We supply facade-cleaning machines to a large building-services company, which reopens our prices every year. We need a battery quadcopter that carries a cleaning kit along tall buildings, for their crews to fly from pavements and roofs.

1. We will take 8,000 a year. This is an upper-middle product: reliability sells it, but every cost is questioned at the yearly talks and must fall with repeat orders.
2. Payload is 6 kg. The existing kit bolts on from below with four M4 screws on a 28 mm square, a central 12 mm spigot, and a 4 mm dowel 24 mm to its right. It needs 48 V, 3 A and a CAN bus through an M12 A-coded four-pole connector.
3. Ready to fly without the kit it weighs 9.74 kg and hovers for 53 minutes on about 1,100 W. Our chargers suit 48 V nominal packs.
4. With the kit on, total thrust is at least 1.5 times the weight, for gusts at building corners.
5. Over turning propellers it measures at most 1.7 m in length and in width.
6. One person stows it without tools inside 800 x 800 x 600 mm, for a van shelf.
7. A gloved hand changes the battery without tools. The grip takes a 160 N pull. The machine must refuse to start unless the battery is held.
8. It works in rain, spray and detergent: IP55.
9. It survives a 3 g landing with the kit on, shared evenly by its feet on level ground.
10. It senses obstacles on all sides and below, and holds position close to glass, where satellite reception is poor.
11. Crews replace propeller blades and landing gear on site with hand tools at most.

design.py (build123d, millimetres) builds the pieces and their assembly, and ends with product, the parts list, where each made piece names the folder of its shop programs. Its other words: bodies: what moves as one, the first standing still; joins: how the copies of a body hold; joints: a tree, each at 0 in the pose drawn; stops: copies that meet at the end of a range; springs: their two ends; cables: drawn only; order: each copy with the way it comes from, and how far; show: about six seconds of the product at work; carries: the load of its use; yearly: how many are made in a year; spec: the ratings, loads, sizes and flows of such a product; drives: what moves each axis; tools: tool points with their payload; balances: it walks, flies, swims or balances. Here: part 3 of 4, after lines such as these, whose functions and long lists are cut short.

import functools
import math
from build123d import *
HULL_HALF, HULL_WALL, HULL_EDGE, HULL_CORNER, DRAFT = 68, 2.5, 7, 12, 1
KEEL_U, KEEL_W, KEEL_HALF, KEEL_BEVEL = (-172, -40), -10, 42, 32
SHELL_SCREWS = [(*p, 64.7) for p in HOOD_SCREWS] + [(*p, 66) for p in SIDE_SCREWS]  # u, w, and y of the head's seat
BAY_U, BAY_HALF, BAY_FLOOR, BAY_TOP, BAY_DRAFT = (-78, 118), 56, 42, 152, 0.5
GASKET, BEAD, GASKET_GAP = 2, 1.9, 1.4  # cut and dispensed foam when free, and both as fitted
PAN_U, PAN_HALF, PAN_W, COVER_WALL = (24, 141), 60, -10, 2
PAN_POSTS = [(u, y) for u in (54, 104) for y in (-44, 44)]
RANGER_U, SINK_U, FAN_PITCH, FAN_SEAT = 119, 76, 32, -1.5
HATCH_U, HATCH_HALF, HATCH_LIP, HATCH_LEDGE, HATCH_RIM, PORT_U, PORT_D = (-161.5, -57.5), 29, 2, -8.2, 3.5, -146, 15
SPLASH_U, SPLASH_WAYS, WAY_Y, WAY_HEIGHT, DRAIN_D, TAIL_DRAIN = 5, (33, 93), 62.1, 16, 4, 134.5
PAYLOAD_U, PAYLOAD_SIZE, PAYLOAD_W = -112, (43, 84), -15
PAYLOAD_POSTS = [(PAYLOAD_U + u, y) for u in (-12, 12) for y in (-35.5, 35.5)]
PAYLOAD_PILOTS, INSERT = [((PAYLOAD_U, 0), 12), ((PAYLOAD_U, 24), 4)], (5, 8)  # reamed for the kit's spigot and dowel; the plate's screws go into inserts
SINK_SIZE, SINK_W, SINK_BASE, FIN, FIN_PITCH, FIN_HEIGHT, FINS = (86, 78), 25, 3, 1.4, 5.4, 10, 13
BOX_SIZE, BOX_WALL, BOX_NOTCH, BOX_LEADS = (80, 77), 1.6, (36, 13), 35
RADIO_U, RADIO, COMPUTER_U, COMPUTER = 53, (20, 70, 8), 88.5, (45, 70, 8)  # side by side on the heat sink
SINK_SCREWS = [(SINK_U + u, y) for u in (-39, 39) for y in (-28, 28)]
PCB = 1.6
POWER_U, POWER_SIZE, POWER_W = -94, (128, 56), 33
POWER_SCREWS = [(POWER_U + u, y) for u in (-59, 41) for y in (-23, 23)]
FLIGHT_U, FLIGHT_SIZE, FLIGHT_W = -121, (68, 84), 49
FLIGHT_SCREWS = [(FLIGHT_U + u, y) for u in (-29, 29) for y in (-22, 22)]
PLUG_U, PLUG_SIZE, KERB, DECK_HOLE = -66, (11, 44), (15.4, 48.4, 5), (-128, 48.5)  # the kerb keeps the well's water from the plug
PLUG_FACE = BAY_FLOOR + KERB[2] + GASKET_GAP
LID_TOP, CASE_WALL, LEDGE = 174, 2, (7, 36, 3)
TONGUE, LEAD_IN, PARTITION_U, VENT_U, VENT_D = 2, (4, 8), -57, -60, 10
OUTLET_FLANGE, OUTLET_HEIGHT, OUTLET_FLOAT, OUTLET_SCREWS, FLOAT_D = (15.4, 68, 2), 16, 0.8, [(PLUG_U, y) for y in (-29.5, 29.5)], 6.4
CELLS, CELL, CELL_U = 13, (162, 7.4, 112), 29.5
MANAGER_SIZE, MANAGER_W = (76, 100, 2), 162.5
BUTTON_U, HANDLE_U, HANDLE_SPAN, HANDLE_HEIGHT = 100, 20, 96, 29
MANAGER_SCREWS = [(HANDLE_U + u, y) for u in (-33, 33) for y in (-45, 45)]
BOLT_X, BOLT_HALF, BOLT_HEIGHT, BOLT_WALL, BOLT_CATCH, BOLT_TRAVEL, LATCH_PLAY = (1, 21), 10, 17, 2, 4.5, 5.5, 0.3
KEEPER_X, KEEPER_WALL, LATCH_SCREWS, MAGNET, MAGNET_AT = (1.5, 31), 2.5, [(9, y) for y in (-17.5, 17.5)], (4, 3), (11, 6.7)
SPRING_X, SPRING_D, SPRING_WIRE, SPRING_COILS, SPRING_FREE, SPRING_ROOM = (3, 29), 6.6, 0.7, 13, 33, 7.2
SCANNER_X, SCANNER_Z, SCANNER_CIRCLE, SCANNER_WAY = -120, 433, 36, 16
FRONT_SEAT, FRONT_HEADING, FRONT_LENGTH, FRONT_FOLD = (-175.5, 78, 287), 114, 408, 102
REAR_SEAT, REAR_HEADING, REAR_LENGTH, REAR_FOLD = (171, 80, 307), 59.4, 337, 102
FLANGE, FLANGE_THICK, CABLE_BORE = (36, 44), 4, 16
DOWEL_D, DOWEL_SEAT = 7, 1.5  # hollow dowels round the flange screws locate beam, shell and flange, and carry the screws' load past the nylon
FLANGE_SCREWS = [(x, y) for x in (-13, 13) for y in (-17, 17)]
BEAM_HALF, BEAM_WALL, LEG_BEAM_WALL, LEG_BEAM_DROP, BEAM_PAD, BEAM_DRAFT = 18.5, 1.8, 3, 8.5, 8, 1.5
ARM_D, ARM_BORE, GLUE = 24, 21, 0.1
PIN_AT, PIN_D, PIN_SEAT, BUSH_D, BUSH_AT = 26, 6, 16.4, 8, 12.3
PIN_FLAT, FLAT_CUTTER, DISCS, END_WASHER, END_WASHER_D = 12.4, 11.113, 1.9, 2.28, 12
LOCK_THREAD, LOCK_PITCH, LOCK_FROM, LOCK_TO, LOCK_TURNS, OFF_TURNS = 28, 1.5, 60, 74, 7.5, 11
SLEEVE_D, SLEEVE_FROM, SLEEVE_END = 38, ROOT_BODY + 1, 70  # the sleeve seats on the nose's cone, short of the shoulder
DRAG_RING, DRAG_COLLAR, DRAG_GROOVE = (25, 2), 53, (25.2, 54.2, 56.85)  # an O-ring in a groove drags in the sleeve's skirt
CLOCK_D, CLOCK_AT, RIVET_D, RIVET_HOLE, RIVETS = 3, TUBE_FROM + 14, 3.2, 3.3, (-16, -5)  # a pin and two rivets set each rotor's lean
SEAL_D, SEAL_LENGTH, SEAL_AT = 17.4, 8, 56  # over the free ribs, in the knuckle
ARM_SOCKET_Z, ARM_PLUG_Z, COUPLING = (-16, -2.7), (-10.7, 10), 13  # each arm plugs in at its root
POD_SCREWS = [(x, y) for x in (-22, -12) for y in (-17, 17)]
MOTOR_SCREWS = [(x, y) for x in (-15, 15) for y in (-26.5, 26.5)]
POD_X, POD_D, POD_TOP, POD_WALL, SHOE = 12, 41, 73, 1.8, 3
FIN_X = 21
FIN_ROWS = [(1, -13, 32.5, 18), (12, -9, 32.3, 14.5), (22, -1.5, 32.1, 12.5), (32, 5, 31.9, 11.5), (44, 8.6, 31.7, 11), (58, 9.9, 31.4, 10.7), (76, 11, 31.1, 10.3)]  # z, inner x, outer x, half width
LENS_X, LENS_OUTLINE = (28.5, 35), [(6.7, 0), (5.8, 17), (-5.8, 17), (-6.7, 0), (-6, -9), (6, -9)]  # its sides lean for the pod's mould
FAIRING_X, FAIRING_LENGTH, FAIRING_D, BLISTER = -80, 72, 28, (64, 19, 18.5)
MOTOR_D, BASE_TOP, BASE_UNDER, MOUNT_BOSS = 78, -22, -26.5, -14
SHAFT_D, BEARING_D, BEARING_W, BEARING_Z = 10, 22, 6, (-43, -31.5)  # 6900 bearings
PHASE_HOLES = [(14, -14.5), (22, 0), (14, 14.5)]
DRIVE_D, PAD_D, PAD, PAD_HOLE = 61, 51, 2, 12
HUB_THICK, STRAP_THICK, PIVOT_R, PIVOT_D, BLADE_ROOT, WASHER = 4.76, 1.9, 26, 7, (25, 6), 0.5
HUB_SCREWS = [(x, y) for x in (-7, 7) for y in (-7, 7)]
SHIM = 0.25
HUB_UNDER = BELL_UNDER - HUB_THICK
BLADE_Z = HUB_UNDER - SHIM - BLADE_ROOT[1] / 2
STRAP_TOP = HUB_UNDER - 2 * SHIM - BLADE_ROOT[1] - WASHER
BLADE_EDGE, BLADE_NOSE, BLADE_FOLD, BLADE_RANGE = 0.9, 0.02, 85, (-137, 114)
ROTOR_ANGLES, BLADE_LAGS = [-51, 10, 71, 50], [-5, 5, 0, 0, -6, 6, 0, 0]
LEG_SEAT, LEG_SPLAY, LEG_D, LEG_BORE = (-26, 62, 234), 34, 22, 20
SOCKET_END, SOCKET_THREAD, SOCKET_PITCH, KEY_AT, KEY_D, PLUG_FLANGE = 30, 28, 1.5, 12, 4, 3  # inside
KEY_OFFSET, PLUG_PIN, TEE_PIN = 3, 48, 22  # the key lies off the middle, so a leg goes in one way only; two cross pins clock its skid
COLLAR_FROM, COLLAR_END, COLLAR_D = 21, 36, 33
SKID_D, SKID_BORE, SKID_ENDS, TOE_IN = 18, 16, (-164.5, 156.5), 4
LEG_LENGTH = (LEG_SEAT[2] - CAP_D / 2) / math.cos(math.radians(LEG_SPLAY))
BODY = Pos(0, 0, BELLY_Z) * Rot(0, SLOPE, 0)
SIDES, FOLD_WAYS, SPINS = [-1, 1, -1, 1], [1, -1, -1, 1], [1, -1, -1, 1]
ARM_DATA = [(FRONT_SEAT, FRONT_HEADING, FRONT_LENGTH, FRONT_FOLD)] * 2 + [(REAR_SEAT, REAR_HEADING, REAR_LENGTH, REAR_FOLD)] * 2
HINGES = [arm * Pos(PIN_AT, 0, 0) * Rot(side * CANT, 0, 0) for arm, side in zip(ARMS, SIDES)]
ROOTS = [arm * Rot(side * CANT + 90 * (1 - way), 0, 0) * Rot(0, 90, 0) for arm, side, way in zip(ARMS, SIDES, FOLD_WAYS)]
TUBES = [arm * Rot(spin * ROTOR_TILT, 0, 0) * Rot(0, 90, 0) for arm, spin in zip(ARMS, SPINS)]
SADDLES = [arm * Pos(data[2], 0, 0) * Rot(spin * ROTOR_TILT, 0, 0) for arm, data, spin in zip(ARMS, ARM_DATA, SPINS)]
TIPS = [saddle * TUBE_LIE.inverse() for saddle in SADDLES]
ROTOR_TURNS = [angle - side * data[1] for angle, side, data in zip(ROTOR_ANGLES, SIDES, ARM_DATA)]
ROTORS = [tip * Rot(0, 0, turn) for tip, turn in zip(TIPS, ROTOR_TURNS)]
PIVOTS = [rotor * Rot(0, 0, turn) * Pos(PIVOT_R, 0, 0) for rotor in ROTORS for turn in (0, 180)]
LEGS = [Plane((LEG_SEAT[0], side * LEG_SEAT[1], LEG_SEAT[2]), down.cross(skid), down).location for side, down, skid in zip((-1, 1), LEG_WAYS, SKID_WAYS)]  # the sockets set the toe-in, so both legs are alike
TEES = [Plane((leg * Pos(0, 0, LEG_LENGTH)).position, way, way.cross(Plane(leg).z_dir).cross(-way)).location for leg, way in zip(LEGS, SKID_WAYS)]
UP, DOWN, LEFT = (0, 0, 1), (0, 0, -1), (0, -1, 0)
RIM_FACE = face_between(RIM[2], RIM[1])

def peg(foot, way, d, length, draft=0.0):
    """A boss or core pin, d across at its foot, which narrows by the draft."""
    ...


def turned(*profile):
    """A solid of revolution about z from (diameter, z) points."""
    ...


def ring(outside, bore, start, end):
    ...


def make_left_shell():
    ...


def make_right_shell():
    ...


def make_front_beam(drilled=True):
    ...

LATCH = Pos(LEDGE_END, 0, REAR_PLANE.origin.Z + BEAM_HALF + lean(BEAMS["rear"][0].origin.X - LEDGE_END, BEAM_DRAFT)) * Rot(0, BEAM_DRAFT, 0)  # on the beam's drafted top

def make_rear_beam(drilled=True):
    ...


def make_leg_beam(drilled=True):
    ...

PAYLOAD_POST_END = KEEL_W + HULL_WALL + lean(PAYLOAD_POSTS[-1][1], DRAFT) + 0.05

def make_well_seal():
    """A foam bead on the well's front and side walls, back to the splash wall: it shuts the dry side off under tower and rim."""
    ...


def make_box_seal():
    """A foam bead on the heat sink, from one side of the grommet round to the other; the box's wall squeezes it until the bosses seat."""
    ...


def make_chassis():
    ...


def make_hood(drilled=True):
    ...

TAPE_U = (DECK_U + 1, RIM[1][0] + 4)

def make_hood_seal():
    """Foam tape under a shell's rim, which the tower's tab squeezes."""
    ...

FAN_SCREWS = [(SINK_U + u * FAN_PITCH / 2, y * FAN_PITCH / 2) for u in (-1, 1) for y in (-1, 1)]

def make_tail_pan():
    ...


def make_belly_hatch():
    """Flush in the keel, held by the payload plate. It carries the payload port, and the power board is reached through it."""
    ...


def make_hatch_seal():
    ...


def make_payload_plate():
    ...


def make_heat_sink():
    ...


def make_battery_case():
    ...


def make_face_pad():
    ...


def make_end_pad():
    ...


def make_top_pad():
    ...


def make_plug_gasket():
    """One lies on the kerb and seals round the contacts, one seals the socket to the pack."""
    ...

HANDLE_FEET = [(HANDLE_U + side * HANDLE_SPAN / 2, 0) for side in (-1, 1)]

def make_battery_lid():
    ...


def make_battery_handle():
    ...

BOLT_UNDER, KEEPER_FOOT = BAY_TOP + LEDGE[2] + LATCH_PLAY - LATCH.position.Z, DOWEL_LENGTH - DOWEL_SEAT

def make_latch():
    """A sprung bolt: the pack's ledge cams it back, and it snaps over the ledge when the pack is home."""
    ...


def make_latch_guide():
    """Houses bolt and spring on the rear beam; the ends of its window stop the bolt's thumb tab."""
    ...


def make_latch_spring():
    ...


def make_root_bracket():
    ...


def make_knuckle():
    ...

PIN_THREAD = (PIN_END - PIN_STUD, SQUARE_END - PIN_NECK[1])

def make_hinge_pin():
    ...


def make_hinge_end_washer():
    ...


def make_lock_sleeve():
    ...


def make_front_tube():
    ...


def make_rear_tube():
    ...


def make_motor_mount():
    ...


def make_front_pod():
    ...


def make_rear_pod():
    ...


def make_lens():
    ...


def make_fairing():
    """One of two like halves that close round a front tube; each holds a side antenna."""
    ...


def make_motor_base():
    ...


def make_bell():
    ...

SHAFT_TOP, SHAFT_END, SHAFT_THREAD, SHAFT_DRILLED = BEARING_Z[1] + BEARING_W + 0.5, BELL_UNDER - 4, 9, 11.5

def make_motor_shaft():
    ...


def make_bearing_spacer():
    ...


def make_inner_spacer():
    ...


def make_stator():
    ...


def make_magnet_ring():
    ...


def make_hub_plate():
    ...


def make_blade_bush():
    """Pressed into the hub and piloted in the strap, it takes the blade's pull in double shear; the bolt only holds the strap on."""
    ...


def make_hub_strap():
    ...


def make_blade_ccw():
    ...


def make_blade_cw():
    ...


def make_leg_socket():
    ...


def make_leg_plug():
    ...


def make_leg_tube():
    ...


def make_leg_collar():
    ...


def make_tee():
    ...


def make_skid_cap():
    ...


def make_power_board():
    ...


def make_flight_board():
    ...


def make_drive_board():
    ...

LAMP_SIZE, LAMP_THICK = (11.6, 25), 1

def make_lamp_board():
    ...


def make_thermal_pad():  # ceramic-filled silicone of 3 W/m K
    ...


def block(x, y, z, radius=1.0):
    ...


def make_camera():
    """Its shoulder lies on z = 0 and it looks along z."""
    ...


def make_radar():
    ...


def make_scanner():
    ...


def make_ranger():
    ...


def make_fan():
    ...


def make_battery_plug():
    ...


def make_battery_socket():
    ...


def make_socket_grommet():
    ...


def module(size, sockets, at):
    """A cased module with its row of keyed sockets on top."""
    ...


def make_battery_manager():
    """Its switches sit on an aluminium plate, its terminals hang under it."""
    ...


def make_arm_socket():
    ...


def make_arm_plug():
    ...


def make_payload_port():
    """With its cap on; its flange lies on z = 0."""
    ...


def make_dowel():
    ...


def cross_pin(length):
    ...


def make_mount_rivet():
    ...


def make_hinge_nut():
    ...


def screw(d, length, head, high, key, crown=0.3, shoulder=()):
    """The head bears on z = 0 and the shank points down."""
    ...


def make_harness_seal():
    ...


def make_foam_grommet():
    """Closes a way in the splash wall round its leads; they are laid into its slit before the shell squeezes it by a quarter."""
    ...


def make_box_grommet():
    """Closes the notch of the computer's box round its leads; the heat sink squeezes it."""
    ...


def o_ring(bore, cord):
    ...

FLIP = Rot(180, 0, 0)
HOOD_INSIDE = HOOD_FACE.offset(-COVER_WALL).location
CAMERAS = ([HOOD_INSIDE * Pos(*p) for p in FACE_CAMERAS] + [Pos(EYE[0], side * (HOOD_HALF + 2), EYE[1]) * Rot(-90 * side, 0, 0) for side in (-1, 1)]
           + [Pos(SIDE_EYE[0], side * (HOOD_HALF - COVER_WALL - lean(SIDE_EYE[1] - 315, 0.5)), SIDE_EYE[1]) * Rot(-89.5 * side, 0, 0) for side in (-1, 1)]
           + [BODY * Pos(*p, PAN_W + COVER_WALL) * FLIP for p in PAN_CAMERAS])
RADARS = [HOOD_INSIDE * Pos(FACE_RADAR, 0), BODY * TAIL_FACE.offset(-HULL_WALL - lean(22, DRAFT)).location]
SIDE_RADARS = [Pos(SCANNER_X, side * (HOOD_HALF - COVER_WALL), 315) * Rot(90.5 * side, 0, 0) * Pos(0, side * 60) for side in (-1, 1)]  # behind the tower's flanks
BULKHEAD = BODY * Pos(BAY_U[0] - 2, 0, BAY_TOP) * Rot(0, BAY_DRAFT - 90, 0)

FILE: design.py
MODULES = {"Satellite receiver": (-45, 24), "Inertial module": (-80, 0)}  # down and across the bulkhead
HUB_SIZE, HUB_SOCKETS = (36, 20, 6), (32, 6, 3)
HUBS = [HOOD_INSIDE * Pos(-6, 35) * FLIP, BODY * Pos(41, 0, PAN_W + COVER_WALL) * Rot(0, 0, 90)]  # the cameras of tower and tail pan each meet in a hub with one lead
SWITCH_AT = Pos(FIN_X, 0, FIN_ROWS[-1][0] - POD_WALL - 48) * FLIP  # on the upright antenna's foot
BLADES = [pivot * Pos(0, 0, BLADE_Z) * Rot(0, 0, lag) for pivot, lag in zip(PIVOTS, BLADE_LAGS)]
FAIRINGS = [tip * Pos(FAIRING_X, 0, 0) * Rot(turn, 0, 0) for tip in SADDLES[:2] for turn in (90, -90)]
CELL_TOP = BAY_FLOOR + CASE_WALL + CELL[2]
STACK = BODY * Pos(CELL_U, 0, CELL_TOP - CELL[2] / 2 + 1)

if __name__ == "__main__":
    bracket, knuckle, pin, seal, sleeve = make_root_bracket(), make_knuckle(), make_hinge_pin(), make_harness_seal(), make_lock_sleeve()
    front_tube, rear_tube, mount, front_pod, rear_pod = make_front_tube(), make_rear_tube(), make_motor_mount(), make_front_pod(), make_rear_pod()
    lens, fairing, lamp_board, drive_board, thermal_pad = make_lens(), make_fairing(), make_lamp_board(), make_drive_board(), make_thermal_pad()
    base, bell, shaft, spacer, stator, magnets = make_motor_base(), make_bell(), make_motor_shaft(), make_bearing_spacer(), make_stator(), make_magnet_ring()
    inner_spacer, hub, strap, blade_ccw, blade_cw = make_inner_spacer(), make_hub_plate(), make_hub_strap(), make_blade_ccw(), make_blade_cw()
    socket, plug, collar, tee, cap = make_leg_socket(), make_leg_plug(), make_leg_collar(), make_tee(), make_skid_cap()
    leg_tube, skid_tube = make_leg_tube(), ring(SKID_D, SKID_BORE, *SKID_ENDS)
    camera, radar, cell, key = make_camera(), make_radar(), block(*CELL), turned((0, 0), (KEY_D, 0), (KEY_D, 28), (0, 28))
    outer_ring, inner_ring, bush = ring(BEARING_D, 14.2, 0, BEARING_W), ring(13.8, SHAFT_D, 0, BEARING_W), ring(BUSH_D + 0.04, PIN_D + 0.03, 0, 4)
    discs, hinge_end, drag_ring, collar_ring = ring(12, 6.2, 0, DISCS), make_hinge_end_washer(), o_ring(*DRAG_RING), o_ring(25.1, 1.6)
    friction, wave, end_washer = ring(12, 6.1, 0, WASHER), ring(13.5, 10.2, 0, 0.5), ring(12, 4.3, 0, 1)
    pivot_bush, blade_washer, blade_spring = make_blade_bush(), ring(17, PIVOT_D + 0.2, 0, SHIM), ring(13, PIVOT_D + 0.2, 0, WASHER)
    foam, side_radar, lead_grommet = make_foam_grommet(), block(40, 34, 6, 3), ring(5.3, 3, BASE_TOP - 2.5, BASE_TOP + 1)
    helix, dipole, strip = turned((0, 0), (28, 0), (28, -45), (0, -45)), turned((0, 0), (8, 0), (8, -48), (0, -48)), block(50, 12, 1.2)
    m4x14, m3x10, m3x12, m3x10_button = screw(4, 14, 7, 4, 3), screw(3, 10, 5.5, 3, 2.5), screw(3, 12, 5.5, 3, 2.5), screw(3, 10, 5.7, 1.65, 2, 1.3)
    m4x8_button, m4x12_button, m3x8 = screw(4, 8, 7.6, 2.2, 2.5, 1.8), screw(4, 12, 7.6, 2.2, 2.5, 1.8), screw(3, 8, 5.5, 3, 2.5)
    latch_washer, m4x16_button, st13 = ring(9, 4.3, 0, 0.8), screw(4, 16, 7.6, 2.2, 2.5, 1.8), screw(3.5, 13, 6.6, 2.9, 0, 1.3)
    st8, st9, st13_thin, st16 = (screw(2.9, length, 5.5, 2.4, 0, 1.1) for length in (8, 9.5, 13, 16))
    dowel, rivet, nut, insert, arm_socket, arm_plug = make_dowel(), make_mount_rivet(), make_hinge_nut(), ring(INSERT[0], 4, -INSERT[1], 0), make_arm_socket(), make_arm_plug()
    tube_pin, plug_pin, tee_pin = (cross_pin(length) for length in (4, LEG_D, 26))
    face_pad, end_pad, top_pad, gasket, float_grommet = make_face_pad(), make_end_pad(), make_top_pad(), make_plug_gasket(), make_socket_grommet()
    hood_seal, sensor_hub, antenna_switch = make_hood_seal(), module(HUB_SIZE, HUB_SOCKETS, (0, 0)), block(12, 12, 5, 2)
    assembly = Compound(children=[
        BODY * make_chassis(),  # Chassis-1
        BODY * make_left_shell(),  # Left shell-1
        BODY * make_right_shell(),  # Right shell-1
        BODY * make_front_beam(),  # Front beam-1
        BODY * make_rear_beam(),  # Rear beam-1
        BODY * make_leg_beam(),  # Leg beam-1
        Location() * make_hood(),  # Hood-1
        BODY * make_well_seal(),  # Well seal-1
        *[BODY * RIM_FACE.location * Pos((sum(TAPE_U) / 2 - RIM_FACE.origin.X) / RIM_FACE.x_dir.X, 0) * Rot(0, 0, turn) * hood_seal for turn in (180, 0)],  # Hood seal
        *[place * sensor_hub for place in HUBS],  # Sensor hub
        BODY * make_tail_pan(),  # Tail pan-1
        *[BODY * Pos(SPLASH_U, side * WAY_Y, w) * foam for side in (-1, 1) for w in SPLASH_WAYS],  # Foam grommet
        BODY * make_belly_hatch(),  # Belly hatch-1
        BODY * make_hatch_seal(),  # Hatch seal-1
        BODY * Pos(PORT_U, 0, KEEL_W) * make_payload_port(),  # Payload port-1
        *[BODY * Pos(*p, PAYLOAD_POST_END) * FLIP * insert for p in PAYLOAD_POSTS],  # Payload insert
        BODY * make_payload_plate(),  # Payload plate-1
        BODY * make_heat_sink(),  # Heat sink-1
        BODY * Pos(SINK_U, 0, SINK_W) * make_box_seal(),  # Box seal-1
        *[BODY * Pos(u, side * seat, w) * Rot(-90 * side, 0, 0) * st9 for side in (-1, 1) for u, w, seat in SHELL_SCREWS],  # Shell screw
        *[BODY * Pos(*p, PAN_W + 3) * FLIP * st9 for p in PAN_POSTS],  # Pan screw
        *[BODY * Pos(*p, PAYLOAD_W) * FLIP * m4x16_button for p in PAYLOAD_POSTS],  # Payload screw
        *[BODY * Pos(*p, SINK_W - SINK_BASE) * FLIP * st9 for p in SINK_SCREWS],  # Sink screw
        BODY * Pos(COMPUTER_U, 0, SINK_W) * module(COMPUTER, (6, 36, 4), (-4, 15)),  # Vision computer-1
        BODY * Pos(RADIO_U, 0, SINK_W) * module(RADIO, (6, 24, 4), (6.5, -15)),  # Radio-1
        BODY * Pos(SINK_U - (BOX_SIZE[0] - BOX_WALL) / 2, 0) * make_box_grommet(),  # Box grommet-1
        BODY * Pos(SINK_U, 0, FAN_SEAT) * make_fan(),  # Fan-1
        *[BODY * Pos(*p, FAN_SEAT + 10) * st16 for p in FAN_SCREWS],  # Fan screw
        BODY * Pos(POWER_U, 0, POWER_W) * FLIP * make_power_board(),  # Power board-1
        BODY * Pos(FLIGHT_U, 0, FLIGHT_W) * make_flight_board(),  # Flight board-1
        *[BODY * Pos(*p, POWER_W - PCB) * FLIP * st8 for p in POWER_SCREWS],  # Board screw
        *[BODY * Pos(*p, FLIGHT_W + PCB) * st8 for p in FLIGHT_SCREWS],  # Board screw

        BODY * Pos(PLUG_U, 0, PLUG_FACE) * make_battery_plug(),  # Battery plug-1
        *[BODY * Pos(PLUG_U, 0, w) * gasket for w in (BAY_FLOOR + KERB[2], PLUG_FACE + OUTLET_FLANGE[2])],  # Plug gasket
        BULKHEAD * Pos(*MODULES["Satellite receiver"]) * block(40, 30, 8, 2),  # Satellite receiver-1
        BULKHEAD * Pos(*MODULES["Inertial module"]) * block(22, 24, 14, 2),  # Inertial module-1
        *[place * camera for place in CAMERAS],  # Camera
        *[place * radar for place in RADARS],  # Radar
        *[place * side_radar for place in SIDE_RADARS],  # Side radar
        BODY * Pos(RANGER_U, 0, PAN_W + COVER_WALL) * make_ranger(),  # Ranger-1
        Pos(SCANNER_X, 0, SCANNER_Z) * make_scanner(),  # Scanner-1
        *[Pos(SCANNER_X, 0, SCANNER_Z - COVER_WALL) * place * FLIP * m3x8 for place in PolarLocations(SCANNER_CIRCLE / 2, 3)],  # Scanner screw

        BODY * make_battery_case(),  # Battery case-1
        BODY * make_battery_lid(),  # Battery lid-1
        BODY * make_battery_handle(),  # Battery handle-1
        *[BODY * Pos(*p, LID_TOP - CASE_WALL) * FLIP * st13 for p in HANDLE_FEET],  # Handle screw
        *[BODY * Pos(CELL_U, (k - CELLS // 2) * CELL[1], BAY_FLOOR + CASE_WALL) * cell for k in range(CELLS)],  # Cell
        *[STACK * Rot(turn, 0, 0) * Pos(0, 0, CELLS * CELL[1] / 2) * face_pad for turn in (90, -90)],  # Face pad
        *[STACK * Rot(0, 0, 90) * Rot(turn, 0, 0) * Pos(0, 0, CELL[0] / 2) * end_pad for turn in (-90, 90)],  # End pad
        *[BODY * Pos(u, y, CELL_TOP) * top_pad for u, _ in HANDLE_FEET for y in (-32, 32)],  # Top pad
        BODY * Pos(HANDLE_U, 0, MANAGER_W) * make_battery_manager(),  # Battery manager-1
        *[BODY * Pos(*p, MANAGER_W) * FLIP * st8 for p in MANAGER_SCREWS],  # Manager screw
        BODY * Pos(VENT_U, 0, LID_TOP) * turned((0, 0), (19, 0), (19, 0.4), (0, 0.4)),  # Battery vent-1
        BODY * Pos(PLUG_U, 0, PLUG_FACE) * make_battery_socket(),  # Battery socket-1
        *[BODY * Pos(*p, PLUG_FACE) * float_grommet for p in OUTLET_SCREWS],  # Socket grommet
        *[BODY * Pos(*p, PLUG_FACE - GASKET_GAP) * FLIP * st13_thin for p in OUTLET_SCREWS],  # Socket screw
        BODY * Pos(BUTTON_U, 0, LID_TOP) * turned((0, 2.5), (9, 2.5), (9, 1.5), (15, 1.5), (15, 0), (12, 0), (12, -12), (0, -12)),  # Power button-1
        BODY * LATCH * make_latch(),  # Latch-1
        BODY * LATCH * make_latch_guide(),  # Latch guide-1
        BODY * LATCH * Pos(SPRING_X[0], 0, SPRING_ROOM / 2) * Rot(0, 90, 0) * make_latch_spring(),  # Latch spring-1
        BODY * LATCH * peg((*MAGNET_AT, 0.3), UP, *MAGNET),  # Latch magnet-1
        BODY * LATCH * Pos(*MAGNET_AT, -BEAM_WALL) * FLIP * block(4, 8, 3),  # Latch sensor-1
        *[BODY * LATCH * Pos(*p, KEEPER_FOOT) * latch_washer for p in LATCH_SCREWS],  # Latch washer
        *[BODY * LATCH * Pos(*p, KEEPER_FOOT + 0.8) * m4x14 for p in LATCH_SCREWS],  # Latch screw

        *[seat * Pos(*p, -HULL_WALL - DOWEL_SEAT) * dowel for seat in ROOTS + LEGS for p in FLANGE_SCREWS],  # Hollow dowel
        *[BODY * LATCH * Pos(*p, -DOWEL_SEAT) * dowel for p in LATCH_SCREWS],  # Hollow dowel
        *[root * arm_socket for root in ROOTS],  # Arm socket
        *[root * arm_plug for root in ROOTS],  # Arm plug
        *[root * Pos(0, 0, SEAL_AT) * Rot(0, 0, 90 + 90 * way) * seal for root, way in zip(ROOTS, FOLD_WAYS)],  # Harness seal
        *[root * bracket for root in ROOTS],  # Root bracket
        *[seat * Pos(*p, FLANGE_THICK) * m4x14 for seat in ROOTS + LEGS for p in FLANGE_SCREWS],  # Flange screw
        *[hinge * Rot(turn, 0, 0) * Pos(0, 0, BUSH_AT) * bush for hinge in HINGES for turn in (0, 180)],  # Hinge bush
        *[hinge * Pos(0, 0, PIN_SEAT) * friction for hinge in HINGES],  # Hinge washer
        *[hinge * pin for hinge in HINGES],  # Hinge pin
        *[hinge * Pos(0, 0, PIN_SEAT + WASHER) * discs for hinge in HINGES],  # Hinge spring
        *[hinge * FLIP * Pos(0, 0, PIN_SEAT) * hinge_end for hinge in HINGES],  # Hinge end washer
        *[hinge * FLIP * Pos(0, 0, PIN_SEAT + END_WASHER) * nut for hinge in HINGES],  # Hinge nut
        *[root * Pos(0, 0, sum(DRAG_GROOVE[1:]) / 2) * drag_ring for root in ROOTS],  # Sleeve ring
        *[root * knuckle for root in ROOTS],  # Knuckle
        *[root * sleeve for root in ROOTS],  # Lock sleeve
        *[place * front_tube for place in TUBES[:2]],  # Front tube
        *[place * rear_tube for place in TUBES[2:]],  # Rear tube
        *[root * Pos(0, ARM_D / 2 - 2, CLOCK_AT) * Rot(-90, 0, 0) * tube_pin for root in ROOTS],  # Tube pin
        *[place * Pos(x, 0, -ARM_D / 2 - COVER_WALL) * rivet for place in SADDLES for x in RIVETS],  # Mount rivet
        *[tip * mount for tip in TIPS],  # Motor mount
        *[tip * front_pod for tip in TIPS[:2]],  # Front pod
        *[tip * rear_pod for tip in TIPS[2:]],  # Rear pod
        *[tip * Pos(*p, SHOE) * m3x10_button for tip in TIPS for p in POD_SCREWS],  # Pod screw
        *[tip * lens for tip in TIPS[:2]],  # Front lens
        *[tip * lens for tip in TIPS[2:]],  # Rear lens
        *[tip * Plane.YZ.offset(LENS_X[0] - LAMP_THICK).location * Pos(0, 4) * lamp_board for tip in TIPS],  # Lamp board
        *[tip * Pos(FIN_X, 0, FIN_ROWS[-1][0] - POD_WALL) * dipole for tip in TIPS[:2]],  # Radio antenna
        *[tip * SWITCH_AT * antenna_switch for tip in TIPS[:2]],  # Antenna switch
        *[tip * Pos(POD_X, 0, POD_TOP - POD_WALL) * helix for tip in TIPS[2:]],  # Satellite antenna
        *[place * fairing for place in FAIRINGS],  # Fairing
        *[place * Pos(0, 0, BLISTER[2] - COVER_WALL) * FLIP * strip for place in FAIRINGS],  # Side antenna
        *[tip * Pos(0, 0, BASE_TOP) * thermal_pad for tip in TIPS],  # Thermal pad
        *[tip * Pos(0, 0, BASE_TOP + PAD) * drive_board for tip in TIPS],  # Drive board
        *[tip * base for tip in TIPS],  # Motor base
        *[tip * Pos(*p, MOUNT_BOSS) * m3x12 for tip in TIPS for p in MOTOR_SCREWS],  # Motor screw
        *[tip * Pos(*p) * lead_grommet for tip in TIPS for p in PHASE_HOLES],  # Lead grommet
        *[tip * stator for tip in TIPS],  # Stator
        *[tip * spacer for tip in TIPS],  # Bearing spacer
        *[tip * Pos(0, 0, z) * outer_ring for tip in TIPS for z in BEARING_Z],  # Bearing outer ring
        *[rotor * Pos(0, 0, z) * inner_ring for rotor in ROTORS for z in BEARING_Z],  # Bearing inner ring
        *[rotor * inner_spacer for rotor in ROTORS],  # Inner spacer
        *[rotor * shaft for rotor in ROTORS],  # Motor shaft
        *[rotor * bell for rotor in ROTORS],  # Bell
        *[rotor * magnets for rotor in ROTORS],  # Magnet ring
        *[rotor * Pos(0, 0, SHAFT_TOP - 0.5) * wave for rotor in ROTORS],  # Wave washer
        *[rotor * Pos(0, 0, SHAFT_TOP) * end_washer for rotor in ROTORS],  # Shaft washer
        *[rotor * Pos(0, 0, SHAFT_TOP + 1) * m4x8_button for rotor in ROTORS],  # Shaft screw
        *[rotor * Pos(0, 0, HUB_UNDER) * hub for rotor in ROTORS],  # Hub plate
        *[rotor * Pos(*p, HUB_UNDER) * FLIP * m3x10 for rotor in ROTORS for p in HUB_SCREWS],  # Hub screw
        *[rotor * Pos(0, 0, STRAP_TOP - STRAP_THICK) * strap for rotor in ROTORS],  # Hub strap
        *[pivot * pivot_bush for pivot in PIVOTS],  # Blade bush
        *[pivot * Pos(0, 0, z) * blade_washer for pivot in PIVOTS for z in (HUB_UNDER - SHIM, STRAP_TOP + WASHER)],  # Blade washer
        *[pivot * Pos(0, 0, STRAP_TOP) * blade_spring for pivot in PIVOTS],  # Blade spring
        *[pivot * Pos(0, 0, STRAP_TOP - STRAP_THICK) * FLIP * m4x12_button for pivot in PIVOTS],  # Blade bolt
        *[place * blade_ccw for place in BLADES[:2] + BLADES[6:]],  # Blade CCW
        *[place * blade_cw for place in BLADES[2:6]],  # Blade CW

        *[leg * socket for leg in LEGS],  # Leg socket
        *[leg * Pos(KEY_OFFSET, 14, KEY_AT) * Rot(90, 0, 0) * key for leg in LEGS],  # Leg key
        *[leg * plug for leg in LEGS],  # Leg plug
        *[leg * collar for leg in LEGS],  # Leg collar
        *[leg * Pos(0, 0, SOCKET_END + PLUG_FLANGE / 2) * collar_ring for leg in LEGS],  # Collar ring
        *[leg * leg_tube for leg in LEGS],  # Leg tube
        *[leg * Pos(0, 0, PLUG_PIN) * Rot(-90, 0, 0) * plug_pin for leg in LEGS],  # Plug pin
        *[leg * Pos(0, 0, LEG_LENGTH - TEE_PIN) * Rot(-90, 0, 0) * tee_pin for leg in LEGS],  # Tee pin
        *[place * tee for place in TEES],  # Tee
        *[place * Rot(0, 90, 0) * skid_tube for place in TEES],  # Skid tube
        *[place * Pos(end, 0, 0) * Rot(0, turn, 0) * cap for place in TEES for end, turn in zip(SKID_ENDS, (90, -90))],  # Skid cap
    ])

# ---- The product.
BLUE, CYAN, BLACK, ANODISED, CARBON = "#2f6fd0 paint", "#1e9ad6 paint", "black plastic", "#18181a anodised", "#26241f plastic"
NYLON = "PA6-GF30"
CAST, BAR = "aluminium A380", "aluminium 6061-T6"
MADE = {
    "Chassis": (NYLON, BLACK), "Left shell": (NYLON, BLUE), "Right shell": (NYLON, BLUE), "Belly hatch": (NYLON, BLUE), "Hood": ("PC-ABS", CYAN), "Tail pan": ("PC-ABS", "#1c3c8c paint"),
    "Front beam": (CAST, "aluminium"), "Rear beam": (CAST, "aluminium"), "Leg beam": (CAST, "aluminium"),
    "Payload plate": (BAR, ANODISED), "Heat sink": ("aluminium 6063-T6", ANODISED),
    "Battery case": ("PC-ABS V0", "#2b2b2e plastic"), "Battery lid": ("PC-ABS V0", "#2b2b2e plastic"), "Battery handle": (NYLON, BLACK), "Latch": ("acetal (POM)", BLACK),
    "Latch guide": (NYLON, BLACK), "Latch spring": ("stainless steel 304", "stainless steel"), "Blade bush": ("stainless steel 303", "stainless steel"),
    **dict.fromkeys(("Face pad", "End pad", "Top pad", "Plug gasket"), ("foam", "black rubber")),
    "Root bracket": (CAST, BLUE), "Knuckle": (BAR, ANODISED), "Hinge pin": ("stainless steel 316", "stainless steel"), "Lock sleeve": (NYLON, BLUE),
    "Hinge end washer": ("stainless steel 304", "stainless steel"),
    "Motor mount": (CAST, BLUE), "Front pod": ("PC-ABS", CYAN), "Rear pod": ("PC-ABS", CYAN), "Fairing": ("PC-ABS", BLUE),
    "Motor base": (CAST, "black paint"), "Bell": (CAST, "black paint"), "Motor shaft": ("stainless steel 303", "stainless steel"), "Bearing spacer": (BAR, "aluminium"), "Inner spacer": (BAR, "aluminium"),
    "Hub plate": (BAR, ANODISED), "Hub strap": (BAR, ANODISED), "Blade CCW": (NYLON, BLACK), "Blade CW": (NYLON, BLACK),
    "Leg socket": (CAST, BLUE), "Leg plug": (BAR, ANODISED), "Leg collar": (NYLON, BLUE), "Tee": (NYLON, BLUE), "Skid cap": ("rubber EPDM", "black rubber"),
    "Thermal pad": ("silicone", "grey rubber"), "Power board": ("FR4", "green"), "Flight board": ("FR4", "green"), "Drive board": ("FR4", "green"), "Lamp board": ("FR4", "white")}
STANDARD = {  # all screws are stainless, and every machine screw has a locking patch, which these names leave out
    "Shell screw": "TAPPING 2.9x9.5", "Pan screw": "TAPPING 2.9x9.5", "Sink screw": "TAPPING 2.9x9.5", "Board screw": "TAPPING 2.9x8", "Socket screw": "TAPPING 2.9x13", "Fan screw": "TAPPING 2.9x16",
    "Manager screw": "TAPPING 2.9x8", "Payload screw": "ISO7380 M4x16", "Payload insert": "INSERT M4x8", "Handle screw": "TAPPING 3.5x13", "Scanner screw": "ISO4762 M3x8", "Hub screw": "ISO4762 M3x10", "Flange screw": "ISO4762 M4x14",
    "Pod screw": "ISO7380 M3x10", "Motor screw": "ISO4762 M3x12", "Shaft screw": "ISO7380 M4x8", "Blade bolt": "ISO7380 M4x12", "Latch screw": "ISO4762 M4x14", "Latch washer": "ISO7089 M4",
    "Hinge nut": "ISO10511 M4", "Sleeve ring": "ORING 25x2", "Collar ring": "ORING 25.1x1.6", "Leg key": "ISO2338 4x28",
    "Bearing outer ring": "BEARING 6900", "Bearing inner ring": "BEARING 6900"}  # sealed stainless bearings, drawn without balls and seals
UNITS = {  # what it is, material, finish, grams
    "Front tube": ("carbon fibre tube 24 x 21 x 338, cross drilled", "carbon fibre", CARBON, 56), "Rear tube": ("carbon fibre tube 24 x 21 x 267, cross drilled", "carbon fibre", CARBON, 45),
    "Leg tube": ("carbon fibre tube 22 x 20 x 224, cross drilled", "carbon fibre", CARBON, 23), "Skid tube": ("carbon fibre tube 18 x 16 x 321", "carbon fibre", CARBON, 27),
    "Stator": ("frameless brushless outrunner motor 6912, 24N28P, 120 rpm/V, 48 V 1300 W", "steel", "copper", 215),
    "Magnet ring": ("frameless brushless outrunner motor 6912, 24N28P, 120 rpm/V, 48 V 1300 W", "steel", "blackened steel", 95),
    "Cell": ("lithium-ion pouch cell 3.71 V 20.25 Ah, 162 x 112 x 7.4", "aluminium", "aluminium", 325),
    "Battery manager": ("13S 120 A battery protection module (BMS) with MOSFET switch, fuse, balancer, thermistors, fuel gauge and CAN", "FR4", BLACK, 110),
    "Battery plug": ("battery connector 120 A, 4 blades, 4 data pins and 2 guide pins, board plug", "PBT", BLACK, 20),
    "Battery socket": ("power connector 120 A, receptacle for 4 blades and 4 data pins, floating flange", "PBT", BLACK, 24),
    "Socket grommet": ("silicone mounting grommet 6.4 x 8.5 x 4.8 with its steel sleeve", "silicone", "black rubber", 0.3),
    "Battery vent": ("self-adhesive ePTFE vent and burst membrane 19 mm", "fabric", BLACK, 0.1),
    "Arm socket": ("sealed circular hybrid receptacle IP67, 2 x 35 A, 2 signal and 1 coaxial contact, keyed", "PBT", BLACK, 6),
    "Arm plug": ("sealed circular hybrid cable plug IP67, 2 x 35 A, 2 signal and 1 coaxial contact, keyed, M13 x 1 coupling", "PBT", BLACK, 7),
    "Payload port": ("M12 A-coded 4-pole panel socket IP67, 60 V 4 A, with nut and cap", "PBT", BLACK, 9),
    "Sensor hub": ("potted camera and sensor hub module (serialiser), 12 V 0.5 W", "PC", BLACK, 8),
    "Antenna switch": ("2.4 / 5.8 GHz three-way antenna switch module, fed and set through its coaxial lead", "FR4", BLACK, 1.5),
    "Latch magnet": ("NdFeB N42 disc magnet 4 x 3", "steel", "nickel", 0.3),  # south pole toward the sensor
    "Latch sensor": ("potted unipolar Hall sensor 4 x 8 x 3, 3.3 V, open drain, on at 28 mT, off at 22 mT", "PBT", BLACK, 1),
    "Hollow dowel": ("stainless slit spring dowel sleeve 7 x 4.3 x 5.5", "stainless steel 303", "stainless steel", 1),
    "Mount rivet": ("ISO 15983 stainless blind rivet 3.2 x 8", "stainless steel 304", "stainless steel", 0.5),
    **{name: (f"ISO 8752 stainless spring pin 3 x {length}, blackened", "stainless spring steel 301", "blackened steel", round(0.035 * length, 2)) for name, length in (("Tube pin", 4), ("Plug pin", 22), ("Tee pin", 26))},
    "Well seal": ("closed-cell polyurethane foam gasket bead 2 x 1.9, dispensed", "foam", "black rubber", 0.5),
    "Box seal": ("closed-cell polyurethane foam gasket bead 2.6 x 1.9, dispensed", "foam", "black rubber", 0.4),
    "Hood seal": ("self-adhesive closed-cell EPDM foam sealing tape 5 x 3.5", "foam", "black rubber", 0.4),
    "Hatch seal": ("self-adhesive closed-cell EPDM foam sealing tape 3 x 2", "foam", "black rubber", 0.3),
    "Box grommet": ("self-adhesive closed-cell EPDM foam cable grommet 36 x 16.2 x 6, slit", "foam", "black rubber", 0.5),
    "Power button": ("sealed push button switch 12 mm IP67", "PC", BLACK, 4),
    "Vision computer": ("vision computer module 70 x 45, 12 V 15 W", "aluminium", "aluminium", 45), "Fan": ("fan 40 x 40 x 10, 12 V 1.2 W IP55", "PBT", BLACK, 14),
    "Radio": ("video and control radio module, 12 V 6 W", "aluminium", "aluminium", 32), "Satellite receiver": ("two-antenna RTK satellite receiver module, 12 V 1 W", "aluminium", "aluminium", 20),
    "Inertial module": ("dual inertial sensor module on its own dampers, 3.3 V 0.3 W", "aluminium", "aluminium", 18),
    "Camera": ("sealed fisheye camera module 14 mm, 3.3 V 0.3 W", "glass", BLACK, 4), "Radar": ("millimetre-wave radar module, 12 V 2 W", "PC", BLACK, 24),
    "Side radar": ("flat millimetre-wave radar module, 12 V 2 W", "PC", BLACK, 14),
    "Ranger": ("infrared range sensor module, 5 V 0.6 W", "PC", BLACK, 11), "Scanner": ("360 degree laser scanner (lidar), 12 V 4 W", "PC", BLACK, 70),
    "Radio antenna": ("2.4 / 5.8 GHz dipole antenna 8 x 48", "PC", BLACK, 4), "Side antenna": ("2.4 / 5.8 GHz on-metal patch antenna 50 x 12 with its own ground plane", "FR4", BLACK, 1.5),
    "Satellite antenna": ("multi-band helix GNSS antenna 28 x 45", "PC", BLACK, 18),
    "Hinge bush": ("bronze-backed PTFE plain bush 6 x 8 x 4", "sintered bronze", "bronze", 0.7),
    "Blade washer": ("PTFE washer 7.2 x 17 x 0.25", "PTFE", "white plastic", 0.1), "Shaft washer": ("ISO 7093 washer M4", "stainless steel 304", "stainless steel", 0.8),
    "Wave washer": ("wave spring washer 10.2 x 13.5, free height 1.2", "stainless spring steel 301", "stainless steel", 0.1),
    "Harness seal": ("four-hole ribbed rubber cable grommet for a 16 bore, slit", "rubber EPDM", "black rubber", 1.8), "Lead grommet": ("silicone sleeve grommet 3 x 5.3 x 3.5", "silicone", "black rubber", 0.05),
    "Hinge spring": ("three nested disc springs 12 x 6.2 x 0.6, free height 2.05, set to 950 N", "stainless spring steel 301", "stainless steel", 1.2),
    "Hinge washer": ("DIN 988 shim washer 6 x 12 x 0.5", "stainless steel 304", "stainless steel", 0.3),
    "Blade spring": ("wave spring washer 7.2 x 13, free height 1.2, 60 N as fitted", "stainless spring steel 301", "stainless steel", 0.2),
    "Foam grommet": ("self-adhesive closed-cell EPDM foam cable grommet 16 x 9.2 x 6, slit", "foam", "black rubber", 0.15)}
pieces = {name: {"folder": name.lower().replace(" ", "_"), "material": material, "finish": finish} for name, (material, finish) in MADE.items()}
pieces |= {"Front lens": {"folder": "lens", "material": "PC", "finish": "#ff8a80 plastic"}, "Rear lens": {"folder": "lens", "material": "PC", "finish": "#e6e6e0 plastic"}}
pieces |= {name: {"bought": kind} for name, kind in STANDARD.items()}
pieces |= {name: dict(zip(("bought", "material", "finish", "grams"), unit)) for name, unit in UNITS.items()}
pieces["Scanner"]["threads"] = [{"male": False, "d": 3, "pitch": 0.5, "from": list(p.position), "to": list(p.position + Vector(0, 0, 8))} for p in PolarLocations(SCANNER_CIRCLE / 2, 3)]
pieces["Mount rivet"]["set"] = True
for name, male, d, pitch, start, end in (("Knuckle", True, LOCK_THREAD, LOCK_PITCH, LOCK_FROM - 1.5, LOCK_TO), ("Lock sleeve", False, LOCK_THREAD, LOCK_PITCH, LOCK_FROM, SLEEVE_END),
                                         ("Hinge pin", True, 4, 0.7, *PIN_THREAD), ("Arm plug", True, COUPLING, 1, ARM_PLUG_Z[0], ARM_SOCKET_Z[1]), ("Arm socket", False, COUPLING, 1, ARM_PLUG_Z[0] - 1, ARM_SOCKET_Z[1]),
                                         ("Leg socket", True, SOCKET_THREAD, SOCKET_PITCH, COLLAR_FROM, SOCKET_END), ("Leg collar", False, SOCKET_THREAD, SOCKET_PITCH, COLLAR_FROM, SOCKET_END)):
    pieces[name]["threads"] = [{"male": male, "d": d, "pitch": pitch, "from": [0, 0, start], "to": [0, 0, end]}]


def spot(place, *point):
    return [round(v, 3) for v in (place * Pos(*point)).position]


def way(place, *direction):
    return [round(v, 6) for v in (place * Pos(*direction)).position - place.position]


def share(name, k, each=1):
    """The copies of a piece that belong to arm, leg or blade k (from 0)."""
    return [f"{name}-{k * each + i + 1}" for i in range(each)]


def put(copies, direction=None, travel=40):
    step = {"put": [copies] if isinstance(copies, str) else copies}
    return step | {"from": list(direction), "travel": travel} if direction else step


def group(name, steps, direction, travel):
    return [{"group": name, "steps": steps}, put("@" + name, direction, travel)]


def cable(d, finish, *legs):
    """A cable through the points of each leg: (body, frame, points)."""
    points = [(body, (place * Pos(*p)).position) for body, place, some in legs for p in some]
    runs = [(b - a).normalized() for (_, a), (_, b) in zip(points, points[1:])]
    heads = [runs[0], *((a + b).normalized() for a, b in zip(runs, runs[1:])), runs[-1]]
    return {"d": d, "finish": finish, "through": [[body, [round(v, 2) for v in p], [round(v, 3) for v in head]] for (body, p), head in zip(points, heads)]}


def with_return(lead, shift):
    """A lead and its black return, laid beside it."""
    beside = [[body, [round(a + b, 2) for a, b in zip(point, shift)], head] for body, point, head in lead["through"]]
    return [lead, lead | {"finish": "black rubber", "through": beside}]


NAMES = ["front left", "front right", "rear left", "rear right"]
TOP, BOTTOM = way(BODY, *UP), way(BODY, *DOWN)
PARK, TUCK = [152, 152, 112, 112], 33  # folded blades point this far round from the arm's outward line; the rear ones are tucked in once the front arms have passed
bodies, joins, joints, stops, drives, cables = {"frame": ["Chassis-1"]}, [], [], [], [], []
arm_steps, propeller_steps, leg_steps, parked = [], [], [], {}

for k, name in enumerate(NAMES):
    one = lambda piece: f"{piece}-{k + 1}"
    end, pair = "Front" if k < 2 else "Rear", k % 2 + 1
    tube, cover, glass, antenna = f"{end} tube-{pair}", f"{end} pod-{pair}", f"{end} lens-{pair}", f"{'Radio' if k < 2 else 'Satellite'} antenna-{pair}"
    arm, lock, rotor, fold = (f"{name} {part}" for part in ("arm", "lock", "rotor", "fold"))
    tip, root, hinge = TIPS[k], ROOTS[k], HINGES[k]
    above, below, outward = way(tip, *UP), way(tip, *DOWN), way(root, *UP)
    outers, inners, bushes = share("Bearing outer ring", k, 2), share("Bearing inner ring", k, 2), share("Hinge bush", k, 2)
    sleeves, rivets, pivots, switch = share("Lead grommet", k, 3), share("Mount rivet", k, 2), share("Blade bush", k, 2), share("Antenna switch", k) * (k < 2)
    strips, halves = (share(piece, k, 2) if k < 2 else [] for piece in ("Side antenna", "Fairing"))

    bodies[arm] = [*map(one, ("Knuckle", "Hinge pin", "Hinge washer", "Hinge spring", "Hinge end washer", "Hinge nut", "Sleeve ring", "Harness seal", "Tube pin",
                              "Motor mount", "Lamp board", "Thermal pad", "Drive board", "Motor base", "Stator", "Bearing spacer")), tube, cover, glass, antenna,
                   *rivets, *switch, *outers, *sleeves, *share("Pod screw", k, 4), *share("Motor screw", k, 4), *strips, *halves]
    bodies[lock] = [one("Lock sleeve")]
    bodies[rotor] = [*map(one, ("Bell", "Motor shaft", "Magnet ring", "Inner spacer", "Wave washer", "Shaft washer", "Shaft screw", "Hub plate", "Hub strap")), *inners,
                     *share("Hub screw", k, 4), *pivots, *share("Blade washer", k, 4), *share("Blade spring", k, 2), *share("Blade bolt", k, 2)]
    # Epoxy, but for retaining compound on hinge pin and bearings, and the thermal pad's two adhesive faces
    joins += [[a, b, "glue"] for a, b in [(one("Knuckle"), tube), (one("Hinge pin"), one("Knuckle")), (one("Motor mount"), tube), (glass, one("Motor mount")), (one("Lamp board"), glass), (antenna, cover),
                                          (one("Thermal pad"), one("Motor base")), (one("Drive board"), one("Thermal pad")), (one("Stator"), one("Motor base")), (one("Magnet ring"), one("Bell")),
                                          (one("Arm socket"), f"{end} beam-1"), *[(copy, one("Motor base")) for copy in outers], *zip(strips, halves), *zip(switch, [antenna]), *[(half, tube) for half in halves]]]
    joins += [[a, b, "press"] for some, b in ((bushes, one("Root bracket")), (sleeves, one("Motor base")), (pivots, one("Hub plate")),
                                              ([one("Harness seal"), one("Tube pin")], one("Knuckle")), ([one("Motor shaft")], one("Bell"))) for a in some]

    stow = {lock: 360 * LOCK_TURNS, rotor: round((FOLD_WAYS[k] * -PARK[k] - ROTOR_TURNS[k]) % 180 - 90, 1)}
    lie = 1 if (ROTOR_TURNS[k] + stow[rotor] + 90 + FOLD_WAYS[k] * PARK[k] + 90) % 360 < 180 else -1
    propeller_steps += [*group(f"{name} hub", [put(one("Hub plate")), put(pivots, above)], below, 30), put(share("Hub screw", k, 4), below), put(share("Blade washer", k, 4)[::2], below)]
    blade_joints = []
    for i, copy in enumerate(share("Blade CCW" if SPINS[k] > 0 else "Blade CW", k // 2, 2)):
        blade, lag = f"{name} blade {'AB'[i]}", BLADE_LAGS[2 * k + i]
        bodies[blade], stow[blade] = [copy], lie * (1 - 2 * i) * BLADE_FOLD - lag
        blade_joints.append({"name": blade, "type": "hinge", "on": rotor, "moves": blade, "at": spot(PIVOTS[2 * k + i], 0, 0, BLADE_Z), "axis": above,
                             "range": sorted(SPINS[k] * end - lag for end in BLADE_RANGE), "holds_by": [f"Blade washer-{4 * k + 2 * i + 2}", copy]})
        propeller_steps.append(put(copy, below, 15))
    propeller_steps += [put(share("Blade washer", k, 4)[1::2], below), put(share("Blade spring", k, 2), below), put(one("Hub strap"), below), put(share("Blade bolt", k, 2), below)]
    parked |= stow
    joints += [{"name": fold, "type": "hinge", "on": "frame", "moves": arm, "at": spot(hinge, 0, 0, 0), "axis": way(hinge, 0, 0, FOLD_WAYS[k]), "range": [0, ARM_DATA[k][3]], "after": parked,
                "holds_by": [one("Hinge washer"), one("Root bracket")]},
               {"name": lock, "type": "screw", "on": arm, "moves": lock, "at": spot(root, 0, 0, LOCK_TO), "axis": outward, "pitch": LOCK_PITCH, "range": [0, 360 * OFF_TURNS],
                "holds_by": [one("Sleeve ring"), one("Lock sleeve")], "comes_out": True},  # off its thread it stays captive on the tube
               {"name": rotor, "type": "hinge", "on": arm, "moves": rotor, "at": spot(tip, 0, 0, BEARING_Z[1]), "axis": above}, *blade_joints]
    stops += [{"joint": joint, "at": 0, "between": [one(piece), one("Root bracket")]} for joint, piece in ((fold, "Knuckle"), (lock, "Lock sleeve"))]
    drives.append({"joint": rotor, "by": [one("Stator"), one("Magnet ring")], "rated": 1.5, "peak": 2.4, "speed": 27600, "brake": False})

    motor = [put(one("Motor base")), put(sleeves, above), put([outers[1], inners[1]], below), put([one("Bearing spacer"), one("Inner spacer")], below), put([outers[0], inners[0]], below), put(one("Stator"), below),
             *group(f"{name} bell", [put(one("Bell")), put(one("Motor shaft"), below), put(one("Magnet ring"), above)], below, 40),
             *(put(one(piece), above) for piece in ("Wave washer", "Shaft washer", "Shaft screw", "Thermal pad", "Drive board"))]
    limb = [put(one("Knuckle")), put(one("Harness seal"), outward, 70), put(one("Sleeve ring"), way(root, *DOWN), 50), put(one("Lock sleeve"), outward, 80), put(tube, outward, 50),
            put(one("Tube pin"), way(root, 0, 1, 0)), put(one("Motor mount"), outward, 50), put(rivets, way(SADDLES[k], *DOWN)),
            *group(f"{name} lamp", [put(glass), put(one("Lamp board"), way(tip, -1, 0, 0))], above, 40),
            *group(f"{name} motor", motor, below, 30), put(share("Motor screw", k, 4), above),  # lamp and bus are plugged in as the motor is offered up
            *group(f"{name} pod", [put(cover), *(put(copy, below, 90) for copy in (antenna, *switch))], above, 40), put(share("Pod screw", k, 4), above)]
    for half, inner, place in zip(halves, strips, FAIRINGS[2 * k:]):
        limb += group(half.lower(), [put(half), put(inner, way(place, *DOWN))], way(place, *UP), 30)
    arm_steps += [*group(f"{name} bracket", [put(one("Root bracket")), put(bushes[0], way(hinge, *UP)), put(bushes[1], way(hinge, *DOWN))], outward, 30), put(share("Flange screw", k, 4), outward),
                  put(one("Arm plug"), outward, 70), *group(arm, limb, outward, 70), *(put(one(piece), way(hinge, *UP), 50) for piece in ("Hinge washer", "Hinge spring", "Hinge pin")),
                  *(put(one(piece), way(hinge, *DOWN), 20) for piece in ("Hinge end washer", "Hinge nut"))]  # the nut is set before the pin's compound cures

front_folded, rear_folded = ({f"{name} fold": angle for name in pair} for pair, angle in ((NAMES[:2], FRONT_FOLD), (NAMES[2:], REAR_FOLD)))
for joint in joints:
    if joint["name"] in front_folded:  # the rear arms fold first, which keeps the weight over the skids; the front ones swing in under them
        joint["after"] = parked | rear_folded

for k, (leg, place) in enumerate(zip(LEGS, TEES)):
    one = lambda piece: f"{piece}-{k + 1}"
    foot, hip, caps = way(leg, *UP), way(leg, *DOWN), share("Skid cap", k, 2)
    joins += [*[[one(a), one(b), "press"] for a, b in (("Leg key", "Leg socket"), ("Plug pin", "Leg plug"), ("Tee pin", "Tee"))],
              *[[one(a), one(b), "glue"] for a, b in (("Leg plug", "Leg tube"), ("Tee", "Leg tube"), ("Tee", "Skid tube"))],
              *[[copy, one("Skid tube"), "press"] for copy in caps]]
    leg_steps += [*group(f"leg socket {k + 1}", [put(one("Leg socket")), put(one("Leg key"), way(leg, 0, 1, 0))], foot, 30), put(share("Flange screw", 4 + k, 4), foot),
                  *group(f"leg {k + 1}", [put(one("Tee")), put(one("Skid tube"), way(place, 1, 0, 0), 200), put(caps[0], way(place, -1, 0, 0)), put(caps[1], way(place, 1, 0, 0)),
                                          put(one("Leg tube"), hip), put(one("Leg collar"), hip), put(one("Collar ring"), hip), put(one("Leg plug"), hip, 60),
                                          put([one("Plug pin"), one("Tee pin")], way(leg, 0, 1, 0))], foot, 40)]

cells, cameras = share("Cell", 0, CELLS), share("Camera", 0, len(CAMERAS))
top_pads, dowels = share("Top pad", 0, 4), [share("Hollow dowel", k, 4) for k in range(6)] + [share("Hollow dowel", 12, 2)]
bodies["battery"] = ["Battery case-1", "Battery lid-1", "Battery handle-1", "Battery manager-1", "Battery socket-1", "Battery vent-1", "Plug gasket-2", "Power button-1", *cells, *top_pads, *share("Manager screw", 0, 4),
                     *(copy for piece in ("Handle screw", "Socket screw", "Socket grommet", "Face pad", "End pad") for copy in share(piece, 0, 2))]
bodies["latch"] = ["Latch-1", "Latch magnet-1"]
AFT, FORE, LATCH_UP = way(BODY, 1, 0, 0), way(BODY, -1, 0, 0), way(BODY * LATCH, *UP)
joints += [{"name": "latch", "type": "slide", "on": "frame", "moves": "latch", "at": spot(BODY * LATCH, sum(BOLT_X) / 2, 0, BOLT_HEIGHT / 2), "axis": way(BODY * LATCH, 1, 0, 0), "range": [0, BOLT_TRAVEL]},
           {"name": "battery", "type": "slide", "on": "frame", "moves": "battery", "at": spot(BODY, HANDLE_U, 0, BAY_FLOOR), "axis": TOP, "range": [0, 140], "after": {"latch": BOLT_TRAVEL}, "comes_out": True, "holds_by": "hand"}]
stops += [{"joint": "battery", "at": 0, "between": ["Battery case-1", "Chassis-1"]}, *({"joint": "latch", "at": at, "between": ["Latch-1", "Latch guide-1"]} for at in (0, BOLT_TRAVEL))]
springs = [{"copy": "Latch spring-1", **{end: [body, spot(BODY * LATCH, x, 0, SPRING_ROOM / 2)] for end, body, x in zip(("from", "to"), ("latch", "frame"), SPRING_X)}}]
joins += [["Battery lid-1", "Battery case-1", "weld"], ["Battery plug-1", "Power board-1", "solder"], ["Latch magnet-1", "Latch-1", "press"],
          *[[copy, "Chassis-1", "press"] for copy in share("Payload insert", 0, 4)],
          *[[copy, f"{beam} beam-1", "press"] for some, beam in zip(dowels, ("Front", "Front", "Rear", "Rear", "Leg", "Leg", "Rear")) for copy in some]]

# Sensors are bedded in sealant, cells, pads and modules sit on adhesive tape, computer and radio on thermal tape, and button and port have their own nuts
joins += [[copy, host, "glue"] for host, some in {
    cells[0]: ["Face pad-1"], cells[-1]: ["Face pad-2"], cells[CELLS // 2]: share("End pad", 0, 2), cells[2]: top_pads[::2], cells[-3]: top_pads[1::2],
    "Battery lid-1": ["Power button-1", "Battery vent-1"], "Battery socket-1": ["Plug gasket-2"], "Heat sink-1": ["Vision computer-1", "Radio-1", "Box seal-1"], "Rear beam-1": ["Latch sensor-1"],
    "Chassis-1": [*(f"{name}-1" for name in MODULES), *share("Foam grommet", 0, 4), "Box grommet-1", "Plug gasket-1", "Well seal-1"], "Belly hatch-1": ["Hatch seal-1", "Payload port-1"],
    "Hood-1": cameras[:7] + ["Radar-1", "Side radar-1", "Side radar-2", "Sensor hub-1"], "Tail pan-1": cameras[7:] + ["Ranger-1", "Sensor hub-2"],
    "Left shell-1": ["Radar-2", "Hood seal-1"], "Right shell-1": ["Hood seal-2"]}.items() for copy in some]
joins += [[a, b, "glue"] for a, b in zip(cells, cells[1:])]

RIGHT = (0, 1, 0)
pinned = lambda seats: [put(dowels[k], way((ROOTS + LEGS)[k], *UP)) for k in seats]
beam_groups = [{"group": f"{end.lower()} beam", "steps": [put(f"{end} beam-1"), *({"put": [f"Arm socket-{k + 1}"], "path": [way(ROOTS[k], 0, 0, -9), way(BODY, out, 0, 0)]} for k in arms)]}
               for end, arms, out in (("Front", (0, 1), 50), ("Rear", (2, 3), -50))]
beam_groups[1]["steps"].append(put("Latch sensor-1", way(BODY * LATCH, -1, 0, 0)))
order = [
    put("Chassis-1"), put(share("Payload insert", 0, 4), BOTTOM), put("Well seal-1", TOP, 70),
    *group("power board", [put("Power board-1"), put("Battery plug-1", TOP)], BOTTOM, 70), put(share("Board screw", 0, 4), BOTTOM), put("Plug gasket-1", TOP, 130), put("Box grommet-1", BOTTOM),
    *group("computer", [put("Heat sink-1"), put("Box seal-1", TOP), put(["Vision computer-1", "Radio-1"], TOP)], BOTTOM, 60), put(share("Sink screw", 0, 4), BOTTOM),  # their leads are plugged in before the sink goes on
    put("Flight board-1", TOP, 120), put(share("Board screw", 1, 4), TOP), put([f"{name}-1" for name in MODULES], way(BODY, -1, 0, 2), 130),
    put(share("Foam grommet", 0, 2), LEFT), put(share("Foam grommet", 1, 2), RIGHT),
    {"group": "left side", "steps": [put("Left shell-1"), put("Hood seal-1", RIGHT, 80), *beam_groups, *(put(copy, RIGHT, 200) for copy in ("@front beam", "@rear beam", "Leg beam-1")),
                                     *pinned((0, 2, 4)), put("Radar-2", RIGHT, 100)]},
    {"put": ["@left side"], "path": [[0, -16, 0], way(BODY, 2.5, 0, 0), [0, -180, 0]]},  # held a little aft while the rear beam's far ear passes the well
    *group("right side", [put("Right shell-1"), put("Hood seal-2", LEFT, 80)], RIGHT, 140), *pinned((1, 3, 5)),  # each side's leads are laid in their grommets before its shell closes
    put(share("Shell screw", 0, 5)[2:], LEFT), put(share("Shell screw", 1, 5)[2:], RIGHT), *leg_steps, *arm_steps,
    *group("tower", [put("Hood-1"), put("Scanner-1", UP), put(share("Scanner screw", 0, 3), DOWN, 130),
                     *({"put": [copy], "path": [way(place, 0, 0, -12), [0, 0, -140]]} for copy, place in [*zip(cameras[:3] + cameras[5:7], CAMERAS[:3] + CAMERAS[5:7]), ("Radar-1", RADARS[0]), ("Sensor hub-1", HUBS[0] * FLIP)]),
                     put(share("Side radar", 0, 2), DOWN, 120), put(cameras[3], LEFT), put(cameras[4], RIGHT)], TOP, 150),
    put(share("Shell screw", 0, 5)[:2], LEFT), put(share("Shell screw", 1, 5)[:2], RIGHT),
    *group("tail pan", [put("Tail pan-1"), put(cameras[7:] + ["Ranger-1", "Fan-1", "Sensor hub-2"], TOP), put(share("Fan screw", 0, 4), TOP)], BOTTOM, 40), put(share("Pan screw", 0, 4), BOTTOM),
    *group("hatch", [put("Belly hatch-1"), put("Hatch seal-1", TOP), put("Payload port-1", BOTTOM)], BOTTOM, 40), put("Payload plate-1", BOTTOM), put(share("Payload screw", 0, 4), BOTTOM), *propeller_steps,
    *group("battery", [put("Battery case-1"), *group("outlet", [put("Battery socket-1"), put(["Plug gasket-2", *share("Socket grommet", 0, 2)], TOP)], BOTTOM, 40), put(share("Socket screw", 0, 2), BOTTOM),
                       *group("stack", [put("Face pad-1"), *(put(copy, RIGHT) for copy in (*cells, "Face pad-2")), put("End pad-1", FORE), put("End pad-2", AFT), put(top_pads, TOP)], TOP, 130),
                       *group("lid", [put("Battery lid-1"), put(["Battery handle-1", "Power button-1", "Battery vent-1"], TOP), put(share("Handle screw", 0, 2), BOTTOM),
                                      put("Battery manager-1", BOTTOM), put(share("Manager screw", 0, 4), BOTTOM)], TOP, 30)], TOP, 160),
    put(dowels[6], LATCH_UP),
    *group("latch", [put("Latch guide-1"), *(put(copy, way(BODY * LATCH, *DOWN)) for copy in ("Latch-1", "Latch magnet-1", "Latch spring-1"))], LATCH_UP, 40),
    *(put(share(piece, 0, 2), LATCH_UP) for piece in ("Latch washer", "Latch screw"))]

# Each rotor lifts 25 N at 2,750 rpm (hovering empty), 40 N at 3,470 rpm and 1.2 N m (with 6 kg), and 70 N at 4,600 rpm and 2.1 N m, which takes 43 V.
# Each bell is balanced with its magnet ring to G2.5, and blades are paired by their moment to 0.1%
# Rails and who drives what
#   48 V (43 to 54.6 in flight), 45 A hovering with payload and 110 A peak: cells > battery manager (switched by the power button, which cuts all drives) > 8 AWG > socket > plug > power board.
#   48 V, 27 A at full thrust to each arm: power board, 30 A fuse, XT60 plug > 14 AWG FEP pair > 35 A root plug > fold and tube > drive board > three phase leads > stator. The drives are sensorless, without brakes.
#   48 V, 4 A fuse: power board > payload port, with the second CAN bus.
#   12 V, 1 A flight rail, from a fused converter of its own on the power board > flight board > radio and receiver, each behind a resettable fuse.
#   12 V, 5 A sensor rail, from a second fused converter: resettable fuses > scanner and three radars; 3 A chip fuse > computer, which feeds the rear radar and both sensor hubs (cameras, ranger, fan).
#   Pilot's video: camera > tower's hub > computer > video link > radio.
#   3.3 V: a step-down converter on the flight board, fed from either 12 V rail through diodes > processor, inertial module and latch sensor.
#   Each drive board steps down to its own 12 V and 3.3 V, and takes its orders over the first CAN bus, which serves the drives alone.
#   The battery manager reports charge, current, cell voltages and temperature on the second CAN bus; the controller also measures the pack, lands at 43 V, and arms only with the latch shut.
#   Lamps: 12 V, 20 mA from their drive boards. Antennas: coaxial leads from the radio to a three-way switch in each front pod, and from the satellite receiver to the rear pods.
RED, DARK, GREY, ALONG = "red rubber", "black rubber", "grey rubber", way(BODY, 1.6, 0, 0)
BOARD_FACE, DRIVE_FACE, DECK_FACE = POWER_W - PCB, BASE_TOP + PAD + PCB, FLIGHT_W + PCB
WIRES = [(3, RED, -3.2), (3, DARK, -0.1), (2, GREY, 2.5), (1.1, DARK, 4.1)]  # plus, minus, CAN pair, coaxial; and where each lies in the bundle


def past_splash_wall(side, w):
    return [(SPLASH_U + u, side * y, w) for u, y in ((-22, 54), (-4, WAY_Y - 0.7), (4, WAY_Y - 0.7), (20, 45))]


def down_the_deck(u, side, y=0.0):
    return [(u, side * DECK_HOLE[1] + y, w) for w in (62, 48, 36)]


def into_box(y, end):
    """Through the box's grommet to a socket of the radio or the computer."""
    return [(u, y, BOX_LEADS) for u in (SINK_U - BOX_SIZE[0] / 2 - 4, SINK_U - BOX_SIZE[0] / 2 + 5, end)]
